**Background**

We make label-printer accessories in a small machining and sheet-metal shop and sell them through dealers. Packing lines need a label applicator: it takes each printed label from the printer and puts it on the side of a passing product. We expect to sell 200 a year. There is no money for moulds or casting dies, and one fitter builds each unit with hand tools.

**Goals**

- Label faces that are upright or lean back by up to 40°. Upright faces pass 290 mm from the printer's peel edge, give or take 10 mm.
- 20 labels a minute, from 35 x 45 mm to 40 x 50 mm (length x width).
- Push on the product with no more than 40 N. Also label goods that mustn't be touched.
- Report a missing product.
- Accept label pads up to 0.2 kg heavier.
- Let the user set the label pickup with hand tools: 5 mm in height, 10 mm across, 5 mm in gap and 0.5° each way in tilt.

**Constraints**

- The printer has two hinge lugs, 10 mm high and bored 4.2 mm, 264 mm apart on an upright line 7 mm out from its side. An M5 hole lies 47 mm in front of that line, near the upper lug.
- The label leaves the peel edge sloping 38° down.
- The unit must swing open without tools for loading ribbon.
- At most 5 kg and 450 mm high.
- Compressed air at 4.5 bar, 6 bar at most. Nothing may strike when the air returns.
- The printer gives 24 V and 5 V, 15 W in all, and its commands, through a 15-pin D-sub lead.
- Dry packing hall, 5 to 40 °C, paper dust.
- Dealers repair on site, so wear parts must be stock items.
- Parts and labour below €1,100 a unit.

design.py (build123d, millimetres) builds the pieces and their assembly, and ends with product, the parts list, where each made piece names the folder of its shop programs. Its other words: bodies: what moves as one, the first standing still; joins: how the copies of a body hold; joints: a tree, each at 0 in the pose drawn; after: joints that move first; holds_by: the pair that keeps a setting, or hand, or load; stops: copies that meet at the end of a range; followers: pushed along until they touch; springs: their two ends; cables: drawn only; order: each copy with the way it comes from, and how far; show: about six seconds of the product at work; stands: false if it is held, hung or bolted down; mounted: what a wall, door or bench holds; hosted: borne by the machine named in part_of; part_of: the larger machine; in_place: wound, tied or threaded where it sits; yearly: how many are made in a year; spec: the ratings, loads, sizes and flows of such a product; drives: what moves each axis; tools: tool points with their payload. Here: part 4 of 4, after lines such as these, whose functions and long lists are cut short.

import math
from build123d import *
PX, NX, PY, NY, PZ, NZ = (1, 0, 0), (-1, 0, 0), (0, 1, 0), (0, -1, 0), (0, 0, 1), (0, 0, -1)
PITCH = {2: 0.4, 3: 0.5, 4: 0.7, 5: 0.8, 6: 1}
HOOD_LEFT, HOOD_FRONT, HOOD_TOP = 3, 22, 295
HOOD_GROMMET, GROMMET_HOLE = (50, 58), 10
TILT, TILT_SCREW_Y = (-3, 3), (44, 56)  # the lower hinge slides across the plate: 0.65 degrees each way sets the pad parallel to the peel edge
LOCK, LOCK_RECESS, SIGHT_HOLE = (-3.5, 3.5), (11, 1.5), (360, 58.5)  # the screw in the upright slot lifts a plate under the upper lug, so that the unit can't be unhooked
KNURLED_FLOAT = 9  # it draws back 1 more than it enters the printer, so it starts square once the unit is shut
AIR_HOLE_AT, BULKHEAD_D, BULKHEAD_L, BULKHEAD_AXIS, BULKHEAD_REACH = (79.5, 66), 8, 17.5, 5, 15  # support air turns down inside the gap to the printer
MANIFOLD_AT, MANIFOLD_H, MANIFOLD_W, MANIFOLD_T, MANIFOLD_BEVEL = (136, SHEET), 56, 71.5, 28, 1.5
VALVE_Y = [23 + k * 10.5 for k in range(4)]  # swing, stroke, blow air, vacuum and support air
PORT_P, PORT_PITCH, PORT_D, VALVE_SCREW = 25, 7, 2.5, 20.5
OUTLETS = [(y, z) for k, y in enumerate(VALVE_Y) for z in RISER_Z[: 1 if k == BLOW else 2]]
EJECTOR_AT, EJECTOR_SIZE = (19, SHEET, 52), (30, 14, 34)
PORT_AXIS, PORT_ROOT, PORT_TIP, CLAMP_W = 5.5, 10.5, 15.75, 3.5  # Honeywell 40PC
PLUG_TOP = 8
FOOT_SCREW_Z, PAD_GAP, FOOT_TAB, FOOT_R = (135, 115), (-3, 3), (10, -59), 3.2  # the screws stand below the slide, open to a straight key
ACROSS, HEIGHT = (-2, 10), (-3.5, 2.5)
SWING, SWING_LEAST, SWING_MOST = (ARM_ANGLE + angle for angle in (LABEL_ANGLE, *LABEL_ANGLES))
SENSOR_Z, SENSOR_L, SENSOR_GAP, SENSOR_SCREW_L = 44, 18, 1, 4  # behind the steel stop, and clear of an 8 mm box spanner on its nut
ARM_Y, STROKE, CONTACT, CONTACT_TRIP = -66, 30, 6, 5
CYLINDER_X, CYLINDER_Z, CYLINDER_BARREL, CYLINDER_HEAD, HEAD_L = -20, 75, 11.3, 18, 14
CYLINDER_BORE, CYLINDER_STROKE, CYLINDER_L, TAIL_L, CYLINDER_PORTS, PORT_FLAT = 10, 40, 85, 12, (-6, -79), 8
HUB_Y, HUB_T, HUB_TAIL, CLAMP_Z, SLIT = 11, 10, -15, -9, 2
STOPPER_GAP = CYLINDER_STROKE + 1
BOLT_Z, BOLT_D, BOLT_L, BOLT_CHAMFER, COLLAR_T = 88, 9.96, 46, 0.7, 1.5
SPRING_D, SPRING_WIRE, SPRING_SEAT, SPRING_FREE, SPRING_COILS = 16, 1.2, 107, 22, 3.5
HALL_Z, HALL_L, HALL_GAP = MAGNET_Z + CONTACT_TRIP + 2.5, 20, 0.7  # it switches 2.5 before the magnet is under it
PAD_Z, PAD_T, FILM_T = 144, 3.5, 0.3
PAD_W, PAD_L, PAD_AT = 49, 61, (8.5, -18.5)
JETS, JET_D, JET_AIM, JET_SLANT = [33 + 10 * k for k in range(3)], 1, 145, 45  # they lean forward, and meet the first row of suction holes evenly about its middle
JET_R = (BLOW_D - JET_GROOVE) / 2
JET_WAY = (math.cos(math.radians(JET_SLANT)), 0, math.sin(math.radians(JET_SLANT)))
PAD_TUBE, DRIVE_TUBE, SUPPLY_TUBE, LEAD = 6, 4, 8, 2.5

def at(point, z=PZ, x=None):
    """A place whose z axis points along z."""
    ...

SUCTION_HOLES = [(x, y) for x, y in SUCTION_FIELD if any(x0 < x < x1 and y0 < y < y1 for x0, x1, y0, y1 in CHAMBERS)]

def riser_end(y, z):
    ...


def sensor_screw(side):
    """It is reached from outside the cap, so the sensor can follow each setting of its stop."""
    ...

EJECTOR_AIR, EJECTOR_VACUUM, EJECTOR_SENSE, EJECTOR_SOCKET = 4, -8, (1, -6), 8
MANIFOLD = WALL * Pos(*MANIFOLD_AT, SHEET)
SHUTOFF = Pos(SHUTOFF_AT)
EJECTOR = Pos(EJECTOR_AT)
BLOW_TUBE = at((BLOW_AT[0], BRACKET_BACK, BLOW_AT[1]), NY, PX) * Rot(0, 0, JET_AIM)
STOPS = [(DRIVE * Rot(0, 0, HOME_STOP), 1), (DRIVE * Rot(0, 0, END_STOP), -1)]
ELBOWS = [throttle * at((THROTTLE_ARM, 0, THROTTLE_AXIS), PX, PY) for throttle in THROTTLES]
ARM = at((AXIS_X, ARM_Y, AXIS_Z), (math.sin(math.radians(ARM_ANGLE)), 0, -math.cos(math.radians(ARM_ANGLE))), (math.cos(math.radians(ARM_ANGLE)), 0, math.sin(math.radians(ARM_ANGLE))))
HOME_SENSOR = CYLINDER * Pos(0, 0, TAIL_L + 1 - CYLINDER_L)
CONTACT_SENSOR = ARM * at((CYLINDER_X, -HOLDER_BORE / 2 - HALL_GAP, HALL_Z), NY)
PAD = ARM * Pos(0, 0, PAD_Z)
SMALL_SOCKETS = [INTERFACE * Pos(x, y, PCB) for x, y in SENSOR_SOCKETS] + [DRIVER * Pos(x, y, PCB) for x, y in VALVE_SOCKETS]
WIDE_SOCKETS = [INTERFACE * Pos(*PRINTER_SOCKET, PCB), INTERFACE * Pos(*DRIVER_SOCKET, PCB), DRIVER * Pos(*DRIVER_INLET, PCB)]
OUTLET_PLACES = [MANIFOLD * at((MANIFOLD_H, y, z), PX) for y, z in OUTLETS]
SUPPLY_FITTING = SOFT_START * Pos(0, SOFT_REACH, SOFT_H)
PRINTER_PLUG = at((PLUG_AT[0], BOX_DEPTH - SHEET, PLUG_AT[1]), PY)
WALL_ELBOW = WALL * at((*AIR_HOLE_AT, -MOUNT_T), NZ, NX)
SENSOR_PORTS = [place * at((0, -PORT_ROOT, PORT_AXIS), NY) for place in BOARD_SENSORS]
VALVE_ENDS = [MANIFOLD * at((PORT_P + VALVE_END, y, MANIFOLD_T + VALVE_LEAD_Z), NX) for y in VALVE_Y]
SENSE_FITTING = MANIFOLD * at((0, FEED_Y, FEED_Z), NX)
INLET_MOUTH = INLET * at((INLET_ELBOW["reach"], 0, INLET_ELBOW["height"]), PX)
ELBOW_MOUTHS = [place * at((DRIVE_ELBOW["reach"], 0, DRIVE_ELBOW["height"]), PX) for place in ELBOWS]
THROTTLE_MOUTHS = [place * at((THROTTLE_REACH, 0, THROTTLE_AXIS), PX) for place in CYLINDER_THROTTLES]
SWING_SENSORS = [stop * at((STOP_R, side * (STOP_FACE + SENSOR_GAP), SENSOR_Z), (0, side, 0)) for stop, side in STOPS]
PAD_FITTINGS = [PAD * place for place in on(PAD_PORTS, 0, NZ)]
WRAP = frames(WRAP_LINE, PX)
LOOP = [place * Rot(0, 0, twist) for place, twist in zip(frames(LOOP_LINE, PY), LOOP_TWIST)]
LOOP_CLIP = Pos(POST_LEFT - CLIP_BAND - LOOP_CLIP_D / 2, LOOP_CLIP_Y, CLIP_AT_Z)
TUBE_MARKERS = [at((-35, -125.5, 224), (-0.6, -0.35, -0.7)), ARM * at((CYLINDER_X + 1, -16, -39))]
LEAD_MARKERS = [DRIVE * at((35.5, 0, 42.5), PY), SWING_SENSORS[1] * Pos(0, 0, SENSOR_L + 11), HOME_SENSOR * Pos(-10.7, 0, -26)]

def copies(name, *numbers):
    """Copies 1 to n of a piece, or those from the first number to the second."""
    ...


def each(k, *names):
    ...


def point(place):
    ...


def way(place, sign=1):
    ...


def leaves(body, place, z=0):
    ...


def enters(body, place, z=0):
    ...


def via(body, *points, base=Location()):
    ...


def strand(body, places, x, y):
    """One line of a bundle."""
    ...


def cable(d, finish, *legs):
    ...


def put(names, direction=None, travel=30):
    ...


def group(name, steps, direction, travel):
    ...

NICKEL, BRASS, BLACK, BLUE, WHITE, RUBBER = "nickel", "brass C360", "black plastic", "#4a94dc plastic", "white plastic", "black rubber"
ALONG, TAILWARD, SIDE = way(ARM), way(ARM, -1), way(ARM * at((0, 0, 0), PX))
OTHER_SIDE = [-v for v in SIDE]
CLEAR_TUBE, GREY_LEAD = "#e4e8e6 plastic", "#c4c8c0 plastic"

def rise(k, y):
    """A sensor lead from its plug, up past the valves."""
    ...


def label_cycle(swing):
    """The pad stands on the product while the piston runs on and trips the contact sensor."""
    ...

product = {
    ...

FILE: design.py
    "stops": [
        {"joint": "swing", "at": 0, "between": ["Stop lever-1", "Stop screw-1"]},
        {"joint": "swing", "at": SWING_MOST, "between": ["Stop lever-1", "Stop screw-2"]},
        *[{"joint": "stroke", "at": end, "between": ["Piston rod-1", "Cylinder-1"]} for end in (0, CYLINDER_STROKE)],
        *[{"joint": "contact", "at": end, "between": ["Dog screw-1", "Adapter bolt-1"]} for end in (0, CONTACT)],
        {"joint": "stroke length", "at": 0, "between": ["Stroke stop-1", "Rod end washer-1"]},
        {"joint": "stroke length", "at": STOPPER_GAP, "between": ["Stroke buffer-1", "Swing lever-1"]},
        *[{"joint": "pad gap", "at": end, "between": ["Foot screw-1", "Beam foot-1"]} for end in PAD_GAP],
        *[{"joint": "tilt", "at": end, "between": [screw, "Tilt block-1"]} for end, screw in zip(TILT, ("Tilt screw-2", "Tilt screw-1"))],
        *[{"joint": "fixing", "at": end * 360 / PITCH[5], "between": [piece, "Mounting plate-1"]} for end, piece in ((0, "Knurled screw-1"), (KNURLED_FLOAT, "Knurled screw clip-1"))],
        *[{"joint": "hinge lock", "at": end, "between": ["Locking screw-1", "Mounting plate-1"]} for end in LOCK],
        *[{"joint": "across", "at": end, "between": [screw, "Crossbeam-1"]} for end, screw in zip(ACROSS, ("Across screw-2", "Across screw-1"))],
        *[{"joint": "height", "at": end, "between": ["Height screw-1", "Carrier-1"]} for end in HEIGHT],
    ],
    "springs": [{"copy": "Contact spring-1", "from": ["piston", point(ARM * Pos(CYLINDER_X, 0, BOLT_Z + COLLAR_T))], "to": ["pad", point(ARM * Pos(CYLINDER_X, 0, SPRING_SEAT))]}],
    # At 4.5 bar the vane gives 1.3 N m and the piston 35 N out and 30 N back, before the seals' friction
    "drives": [
        {"joint": "swing", "by": ["Vane housing-1", "Vane shaft-1"], "rated": 1.0, "peak": 1.1, "speed": 200, "brake": False},
        {"joint": "stroke", "by": ["Cylinder-1", "Piston rod-1"], "rated": 26, "peak": 32, "speed": 200, "brake": False},
    ],
    # The payload is a larger pad, screwed to the holder; the vacuum carries only the label, under a gram
    "tools": [{"on": "Sliding film-1", "at": point(PAD * Pos(*PAD_AT, 2 * PAD_T + FILM_T)), "payload_kg": 0.2}],
    # Rails, both from the printer by a stock D-sub lead, which is left out, to the plug in the rear wall and on to the interface board:
    #   24 V, 0.5 A, fused there: eight valve coils of 42 mA through the valve board's drivers, and four sensors of 10 mA.
    #   5 V, 0.1 A: the controller on the control board (SPI to the printer) and both pressure sensors.
    # Air, held at 4.5 bar by the stock regulator in the hose, which is left out, from the inlet elbow through the shut-off valve and the soft-start valve to the manifold. Shut, the first vents both drives,
    # and the arm sinks on its throttles. Opened, the second fills them over about 3 s, so that the arm creeps to its stop.
    #   Swing drive: valve 1, two 4 mm tubes in the spiral wrap. Its two sensors: leads in the wrap, to inputs 1 and 2.
    #   Stroke cylinder: valve 2, two 4 mm tubes in the hanging loop. Home and contact sensors: leads in the loop, to inputs 3 and 4.
    #   Blow air: valve 3, grey 6 mm tube to the pad. Vacuum: valve 4a, throttle, ejector, black 6 mm tube to the pad.
    #   Support air: valve 4b, throttle, 4 mm tube and bulkhead elbow to the blow tube.
    # There is no brake, encoder, fan or stop button: start and stop come from the line through the printer.
    "cables": [
        cable(SUPPLY_TUBE, "#c8d0d0 plastic", leaves("frame", INLET_MOUTH), leaves("frame", INLET_MOUTH, 33)),
        cable(SUPPLY_TUBE, CLEAR_TUBE, leaves("frame", SHUTOFF * at((0, 0, -16), NZ)), leaves("frame", SHUTOFF * at((0, 0, -22), NZ)), enters("frame", SUPPLY_FITTING, 18)),
        cable(DRIVE_TUBE, CLEAR_TUBE, leaves("frame", OUTLET_PLACES[0], 14), via("frame", (39, 28, 232), (26, 31, 260), (19, 32, 284)), strand("frame", WRAP, 0, -2.1),
              via("carrier", (-10, -110, 229), (-23, -118, 228)), leaves("carrier", TUBE_MARKERS[0]), enters("carrier", ELBOW_MOUTHS[0])),
        cable(DRIVE_TUBE, CLEAR_TUBE, leaves("frame", OUTLET_PLACES[1], 14), via("frame", (48, 29, 232), (33, 32, 260), (23.5, 32, 284)), strand("frame", WRAP, 0, 2.1), enters("carrier", ELBOW_MOUTHS[1])),
        cable(LEAD, GREY_LEAD, rise(0, 30), via("frame", (15, 36, 262), (19, 36, 284)), strand("frame", WRAP, 3.1, 0),
              via("carrier", (-1, -114, 212), (1, -130, 185)), enters("carrier", LEAD_MARKERS[0]), enters("carrier", SWING_SENSORS[0], SENSOR_L)),
        cable(LEAD, GREY_LEAD, rise(1, 34), via("frame", (14, 30, 262), (19, 28.8, 284)), strand("frame", WRAP, -3.1, 0),
              via("carrier", (-12, -114, 224), (-28, -123, 222), (-51, -132, 222), (-67, -138, 211)), enters("end stop", LEAD_MARKERS[1]), enters("end stop", SWING_SENSORS[1], SENSOR_L)),

        cable(PAD_TUBE, BLACK, leaves("frame", EJECTOR * Pos(EJECTOR_VACUUM, EJECTOR_SIZE[1] / 2 + 1, EJECTOR_SIZE[2] / 2), EJECTOR_SOCKET),
              via("frame", (8, 10.5, 105), (0, 15, 127), (-2.3, 29, 150), (-2.3, 46, 175), (0, 55, 205), (10, 58, 240), (17, 58, 264), (19, 57.5, 294)), strand("frame", [LOOP_CLIP], 0, 2.4), via("frame", (17, 57.5, 330), (8, 55, 346)), strand("frame", LOOP, 3.05, 0),
              enters("pad", PAD_FITTINGS[1], 16)),
        cable(PAD_TUBE, "#8c908c plastic", leaves("frame", OUTLET_PLACES[4], 16), via("frame", (45, 51, 240), (46, 56, 264)), leaves("frame", Pos(*HOOD_GROMMET, HOOD_TOP)),
              via("frame", (51, 58, 338), (46, 62, 359), (28, 64, 368), (9, 58, 365)), strand("frame", LOOP[1:], -3.05, 0),
              enters("pad", PAD_FITTINGS[0], 16)),
        cable(DRIVE_TUBE, CLEAR_TUBE, leaves("frame", OUTLET_PLACES[2], 14), via("frame", (37, 38, 232), (21, 44, 262), (17, 50, 294)), strand("frame", [LOOP_CLIP], -2.05, -2.3), via("frame", (15, 49.5, 329), (5, 44, 345)), strand("frame", LOOP[:4], 0, -4.1),
              via("frame", (-69, -14, 257), (-75, -28, 224)), via("arm", (-27, -22, -32), (-28, -18, -5), (-23, -15, 28), base=ARM), enters("arm", THROTTLE_MOUTHS[0])),
        cable(DRIVE_TUBE, CLEAR_TUBE, leaves("frame", OUTLET_PLACES[3], 14), via("frame", (46, 41, 232), (28, 46, 262), (22, 50.5, 294)), strand("frame", [LOOP_CLIP], 2.05, -2.3), via("frame", (19, 50, 331), (8, 47, 348)), strand("frame", LOOP[:4], -3, -6.6),
              via("frame", (-65, -15, 257), (-71, -29, 226)), leaves("arm", TUBE_MARKERS[1]), enters("arm", THROTTLE_MOUTHS[1])),
        cable(LEAD, GREY_LEAD, rise(2, 42), via("frame", (14, 50, 262), (14.5, 54.5, 294)), strand("frame", [LOOP_CLIP], -4.05, 0.7), via("frame", (12.5, 53.5, 328), (3, 48, 343)), strand("frame", LOOP[:4], 3.2, -5.4),
              via("frame", (-70, -17, 257), (-78, -34, 222)), leaves("arm", LEAD_MARKERS[2]), leaves("arm", HOME_SENSOR * Pos(-10.7, 0, 0))),
        cable(LEAD, GREY_LEAD, rise(3, 46), via("frame", (22, 52, 262), (23.8, 55, 294)), strand("frame", [LOOP_CLIP], 4.05, 0.7), via("frame", (21.5, 55, 332), (10, 54, 351)), strand("frame", LOOP, 0, 3.4),
              via("pad", (-20, -29, 50), (-23, -31, 80), (-20, -37, 105), base=ARM), enters("pad", CONTACT_SENSOR, HALL_L)),
        cable(DRIVE_TUBE, CLEAR_TUBE, leaves("frame", OUTLET_PLACES[5], 24), via("frame", (41, 57.5, 226), (30.5, 62, 231), (20, 66.5, 226), (16.5, 68, 213), (17.5, 68, 170), (17, 67, 122), (12, 64, 100), (9, 50, 89), (10.5, 35, 90), (15, 23, 91.5), (20.5, 13.5, 87.5)),
              enters("frame", EJECTOR * Pos(EJECTOR_AIR, EJECTOR_SIZE[1] / 2 + 1, EJECTOR_SIZE[2] / 2), EJECTOR_SOCKET)),
        cable(DRIVE_TUBE, CLEAR_TUBE, leaves("frame", OUTLET_PLACES[6], 24), via("frame", (54, 58, 228), (50, 62, 237), (41, 66.5, 240.5), (31, 70, 235), (26.5, 71, 222), (26, 70, 170), (25, 69, 120), (25, 67.5, 97), (32, 66.2, 82.5)),
              enters("frame", WALL_ELBOW * at((0, 0, -BULKHEAD_L), NZ))),
        cable(DRIVE_TUBE, CLEAR_TUBE, leaves("frame", WALL_ELBOW * at((BULKHEAD_REACH, 0, BULKHEAD_AXIS), PX)), via("frame", (73, 61, 52), (78, 43, 46.5)), enters("frame", BLOW_TUBE * at((0, 0, 0), NZ), 14)),
        cable(DRIVE_TUBE, CLEAR_TUBE, leaves("frame", EJECTOR * at((EJECTOR_SENSE[0], EJECTOR_SIZE[1], EJECTOR_SENSE[1]), PY), EJECTOR_SOCKET), via("frame", (19, 37, 42), (22, 51, 31), (34, 55, 21), (44, 47, 17.5)),
              enters("frame", SENSOR_PORTS[1], PORT_TIP - PORT_ROOT), enters("frame", SENSOR_PORTS[1])),
        cable(DRIVE_TUBE, CLEAR_TUBE, leaves("frame", SENSE_FITTING, 14), via("frame", (41, 11, 95), (45, 7, 62), (45.5, 6.5, 47), (46, 10.5, 36)),
              enters("frame", SENSOR_PORTS[0], PORT_TIP - PORT_ROOT), enters("frame", SENSOR_PORTS[0])),
        cable(4, GREY_LEAD, leaves("frame", PRINTER_PLUG * at((0, 0, 0), NZ), 4.5), via("frame", (38.5, 63, 96), (33, 55, 84), (28, 46, 70), (32, 41, 58)), enters("frame", WIDE_SOCKETS[0], PLUG_TOP)),
        cable(4, GREY_LEAD, leaves("frame", WIDE_SOCKETS[1], PLUG_TOP), via("frame", (33.5, 31, 68), (29.5, 33, 77), (33.5, 35, 86.5)), enters("frame", WIDE_SOCKETS[2], PLUG_TOP)),
        # Each valve's lead has 9 mm of slack, twice what its plug needs to come out, and is plugged in once the valve is in place
        *[cable(LEAD, BLACK, leaves("frame", socket, PLUG_TOP), via("frame", (-4, 0, 20), (-3, 0, 31), base=socket), enters("frame", end)) for socket, end in zip(SMALL_SOCKETS[4:], VALVE_ENDS)],
    ],
    "order": [
        put("Mounting plate-1"),
        *group("hinge", [put("Hinge block-1"), put("Hinge pin-1", PZ, 35), put("Hinge dowel-1", NX, 12)], PX, 20),
        put(copies("Hinge screw", 2), NX, 15),
        *group("tilt hinge", [put("Tilt block-1"), put("Hinge pin-2", PZ, 35)], PX, 20),
        put(copies("Tilt washer", 2), PX, 5),
        put(copies("Tilt screw", 2), PX, 15),
        put("Locking plate-1", PX, 15),
        put(copies("Locating pin", 2), PX, 10),
        put("Locking washer-1", NX, 5),
        put(each(1, "Locking screw", "Locating pin screw", "Knurled screw"), NX, 30),
        put("Knurled screw clip-1", PY, 8),
        put("Bumper-1", NY, 5),
        *group("chassis", [put("Chassis-1"), put(copies("Standoff", 8), PX, 12), put(copies("Base plate nut", 5), PY, 5), put(copies("Rear nut", 4), NY, 5), put("Top nut-1", NZ, 5), put("Chassis edge strip-1", PZ, 5)], NX, 20),
        put(copies("Chassis screw", 4), NX, 75),
        put("Wall elbow-1", PX, 20),
        put("Wall elbow nut-1", NX, 12),
        put("Printer plug-1", PY, 10),
        put(copies("Plug screw", 2), PY, 10),
        put(copies("Plug nut", 2), NY, 6),
        *group("interface", [put("Interface board-1"), put(copies("Socket 3-way", 4) + copies("Socket 9-way", 2) + each(1, "Pressure sensor", "Vacuum sensor", "Card socket"), NX, 10)], NX, 70),
        *group("driver", [put("Valve board-1"), put(copies("Socket 3-way", 5, 8) + ["Socket 9-way-3"], NX, 10)], NX, 70),
        put(copies("Board screw", 8), NX, 70),
        put(copies("Board guide", 2), NX, 60),
        put(copies("Guide screw", 4), PY, 10),
        *group("controller", [put("Control board-1"), put("Card header-1", NY, 10)], NX, 70),
        put(copies("Plug 3-way", 4) + copies("Plug 9-way", 3), NX, 60),
        *[{"put": [f"Hose clamp-{k}"], "path": [way(port, CLAMP_W + 3), [-60, 0, 0]]} for k, port in enumerate(SENSOR_PORTS, 1)],
        *group("valve block", [
            put("Manifold-1"), put("Gallery plug-1", NY, 10), put(copies("Gallery plug", 2, 3), PY, 10),
            put(copies("Manifold fitting", 4) + copies("Air throttle", 2) + ["Blow air fitting-1"], PZ, 10), put(["Sense fitting-1", "Silencer-1"], NZ, 10),
            put(each(1, "Soft-start valve", "Soft-start screw"), PZ, 30), put("Supply fitting-1", PZ, 10),
            put(copies("Cylinder valve", 2) + copies("Pad valve", 2), NX, 10), put(copies("Valve screw", 8), NX, 35)], NX, 70),
        put(copies("Manifold screw", 2), PX, 20),
        put(copies("Plug 3-way", 5, 8), NX, 60),
        *group("ejector", [put("Ejector-1"), put("Silencer-2", NZ, 10)], NX, 50),
        put(copies("Ejector screw", 2), NY, 10),
        put("Hood spacer-1", NX, 10),
        {"group": "hood", "steps": [put("Hose post-1"), put(copies("Post nut", 2), PZ, 5), put(copies("Post nut", 3, 4), PX, 5), put("Hood-1", NZ, 10), put("Hood edge strip-1", NZ, 5), put(copies("Post screw", 2), NZ, 50), put("Hood grommet-1", PZ, 10)]},
        {"put": ["@hood"], "path": [[0, 0, 25], [-80, 0, 0]]},
        put("Hood screw-1", NX, 10),
        put(copies("Rear screw", 3, 4), PY, 10),
        *group("inlet", [
            put("Base plate-1"), put(each(1, "Shut-off valve", "Shut-off knob"), PY, 10), put(copies("Shut-off screw", 2), NY, 15), put("Coupling-1", PZ, 10),
            put(each(1, "Inlet elbow stud", "Inlet elbow", "Inlet elbow collar"), PZ, 10)], NY, 50),
        put(copies("Base plate screw", 5) + copies("Tie screw", 2), NY, 20),
        put("Cover-1", NX, 25),
        put(copies("Rear screw", 2), PY, 10),
        put("Top screw-1", PZ, 40),
        put("Foot guide-1", NY, 10),
        put("Foot guide screw-1", NY, 12),
        *group("beam", [put("Beam foot-1"), put("Crossbeam-1", NY, 10), put(copies("Beam screw", 2), PY, 25), put("End block-1", PZ, 10), put("End block screw-1", PZ, 20)], NY, 20),
        put(copies("Foot washer", 2), NY, 5),
        put(copies("Foot screw", 2), NY, 20),
        put("Slide-1", NX, 10),
        put(copies("Across washer", 2), PX, 5),
        put(copies("Across screw", 2), PX, 25),
        *group("swing unit", [
            put("Carrier-1"), put("Rider-1", PX, 10), put(copies("Rider screw", 2), PX, 20), put("Setting nut-1", PZ, 5), put("Setting screw-1", PZ, 25), put(copies("Squaring screw", 2), NY, 10),
            put(each(1, "Vane housing", "Vane head", "Vane shaft", "Vane seal", "Stop lever", "Key", "Port plug", "Home stop holder", "End stop holder")
                + [name for k in (1, 2) for name in each(k, "Drive bearing outer ring", "Drive bearing inner ring", "Shaft seal", "Stop clamp screw")], NY, 25),
            put(copies("Drive screw", 4), PY, 15),
            *[put(each(k, *names), way(SWING_SENSORS[k - 1]), 32) for k in (1, 2) for names in (("Stop screw", "Stop buffer"), ("Stop lock nut",), ("Swing sensor",))],
            *[put(f"Sensor screw-{k}", way(stop * sensor_screw(side)), 6) for k, (stop, side) in enumerate(STOPS, 1)],
            put("Drive cap-1", NY, 40),
            *[step for k in (2, 1) for step in group(f"swing port {k}", [put(each(k, "Swing throttle", "Swing throttle screw")), put(each(k, "Elbow stud", "Elbow", "Elbow collar"), way(ELBOWS[k - 1]), 10)], NY, 45)],
        ], NX, 40),
        put(copies("Height washer", 2), NX, 5),
        put(copies("Height screw", 2), NX, 25),
        {"group": "stroke unit", "steps": [
            put("Swing lever-1"), put("Ball bush-1", ALONG, 50),
            *group("cylinder", [
                put(each(1, "Cylinder", "Piston rod") + copies("Piston seal", 2)), put("Cylinder plate-1", ALONG, 30), put("Cylinder nut-1", ALONG, 25),
                *[put(each(k, "Stroke throttle", "Stroke throttle screw", "Stroke throttle collar"), PY, 10) for k in (1, 2)], put("Home sensor-1", OTHER_SIDE, 15)], ALONG, 100),
            put(copies("Plate screw", 2), ALONG, 15), put(copies("Plate nut", 2), TAILWARD, 6),
            *group("adapter", [put("Adapter bolt-1"), put("Magnet-1", PY, 5)], ALONG, 15),
            put("Contact spring-1", ALONG, 40),
            *group("holder", [put("Pad holder-1"), put("Holder bush-1", TAILWARD, 20), put("Holder bush-2", ALONG, 20), put("Guide rod-1", TAILWARD, 30), put("Guide rod set screw-1", PY, 10)], ALONG, 115),
            put(each(1, "Dog screw", "Contact sensor"), PY, 12), put("Sensor nut-1", PY, 16),
            *group("stop", [put("Stroke stop-1"), put("Stroke buffer-1", ALONG, 5), put("Stroke stop screw-1", SIDE, 20)], TAILWARD, 15),
            put("Rod end washer-1", TAILWARD, 5), put("Rod end screw-1", TAILWARD, 12),
            *group("top plate", [put("Pad top plate-1"), put(copies("Pad fitting", 2), TAILWARD, 10)], ALONG, 20),
            put("Holder screw-1", ALONG, 15),
            *group("suction plate", [put("Suction plate-1"), put("Sliding film-1", ALONG, 5)], ALONG, 10),
            put(copies("Pad foot screw", 2) + copies("Pad screw", 2), TAILWARD, 20)]},
        {"put": ["@stroke unit"], "path": [[0, HUB_T + 0.5, 0], [0, 0, -100]]},
        put("Hub screw-1", OTHER_SIDE, 20),
        *group("blow tube", [put("Blow tube bracket-1"), put("Blow tube-1", NY, 15), put("Blow tube plug-1", NY, 8), put("Blow tube fitting-1", PY, 8), put("Blow tube set screw-1", PZ, 8)], PX, 45),
        put(copies("Bracket screw", 2), NY, 18),
        put(each(1, "Wrap clip", "Loop clip"), NX, 5),
        put(copies("Clip screw", 2), NX, 8),
        {"put": ["Spiral wrap-1"], "in_place": "wound"},
        {"put": copies("Bundle tie", 2) + copies("Loop tie", 4), "in_place": "tied"},
        put(["Tube marker-1"] + copies("Lead marker", 2), NY, 10),
        put(["Tube marker-2", "Lead marker-3"], TAILWARD, 10),
    ],
    "show": [
        *label_cycle(SWING),
        {"move": {"swing angle": SWING - SWING_LEAST}, "seconds": 0.6},
        *label_cycle(SWING_LEAST),
        {"move": {"swing angle": 0}, "seconds": 0.6},
    ],
    "stands": False,
    "mounted": ["Mounting plate-1"],
    "part_of": "label printer",
    # The mass is that of the whole unit with its hoses and leads
    "spec": {"grams": 4500, "volts": 24, "watts": 15,
             "loads": [{"on": "Suction plate-1", "newtons": 35, "way": TAILWARD}, {"in": "Manifold-1", "bar": 6}],
             "flows": [
                 {"of": "air", "bar": 4.5, "in": point(INLET_MOUTH * Pos(0, 0, -3)), "out": point(SHUTOFF * Pos(0, 0, -13)), "open": {"shut-off": 0}, "shut": {"shut-off": 90}, "bore": 4},
                 {"of": "air", "bar": 4.5, "in": point(SUPPLY_FITTING * Pos(0, 0, 2)), "out": point(MANIFOLD * Pos(PORT_P, VALVE_Y[-1], MANIFOLD_T - 1)), "bore": 2},
                 *[{"of": "air", "bar": 4.5, "in": point(MANIFOLD * Pos(riser_end(y, z), y, MANIFOLD_T - 1)), "out": point(place * Pos(0, 0, -5)), "bore": 2} for (y, z), place in zip(OUTLETS, OUTLET_PLACES)],
                 {"of": "air", "bar": 1, "in": point(PAD_FITTINGS[0] * Pos(0, 0, 2)), "out": point(PAD * Pos(*SUCTION_HOLES[0], 2 * PAD_T - 0.5)), "bore": 0.8},
                 {"of": "air", "bar": 2, "in": point(BLOW_TUBE * Pos(0, 0, -11)), "out": point(BLOW_TUBE * at((JET_R, 0, JETS[0]), JET_WAY, PY) * Pos(0, 0, -0.5)), "bore": 0.8},
             ]},
}
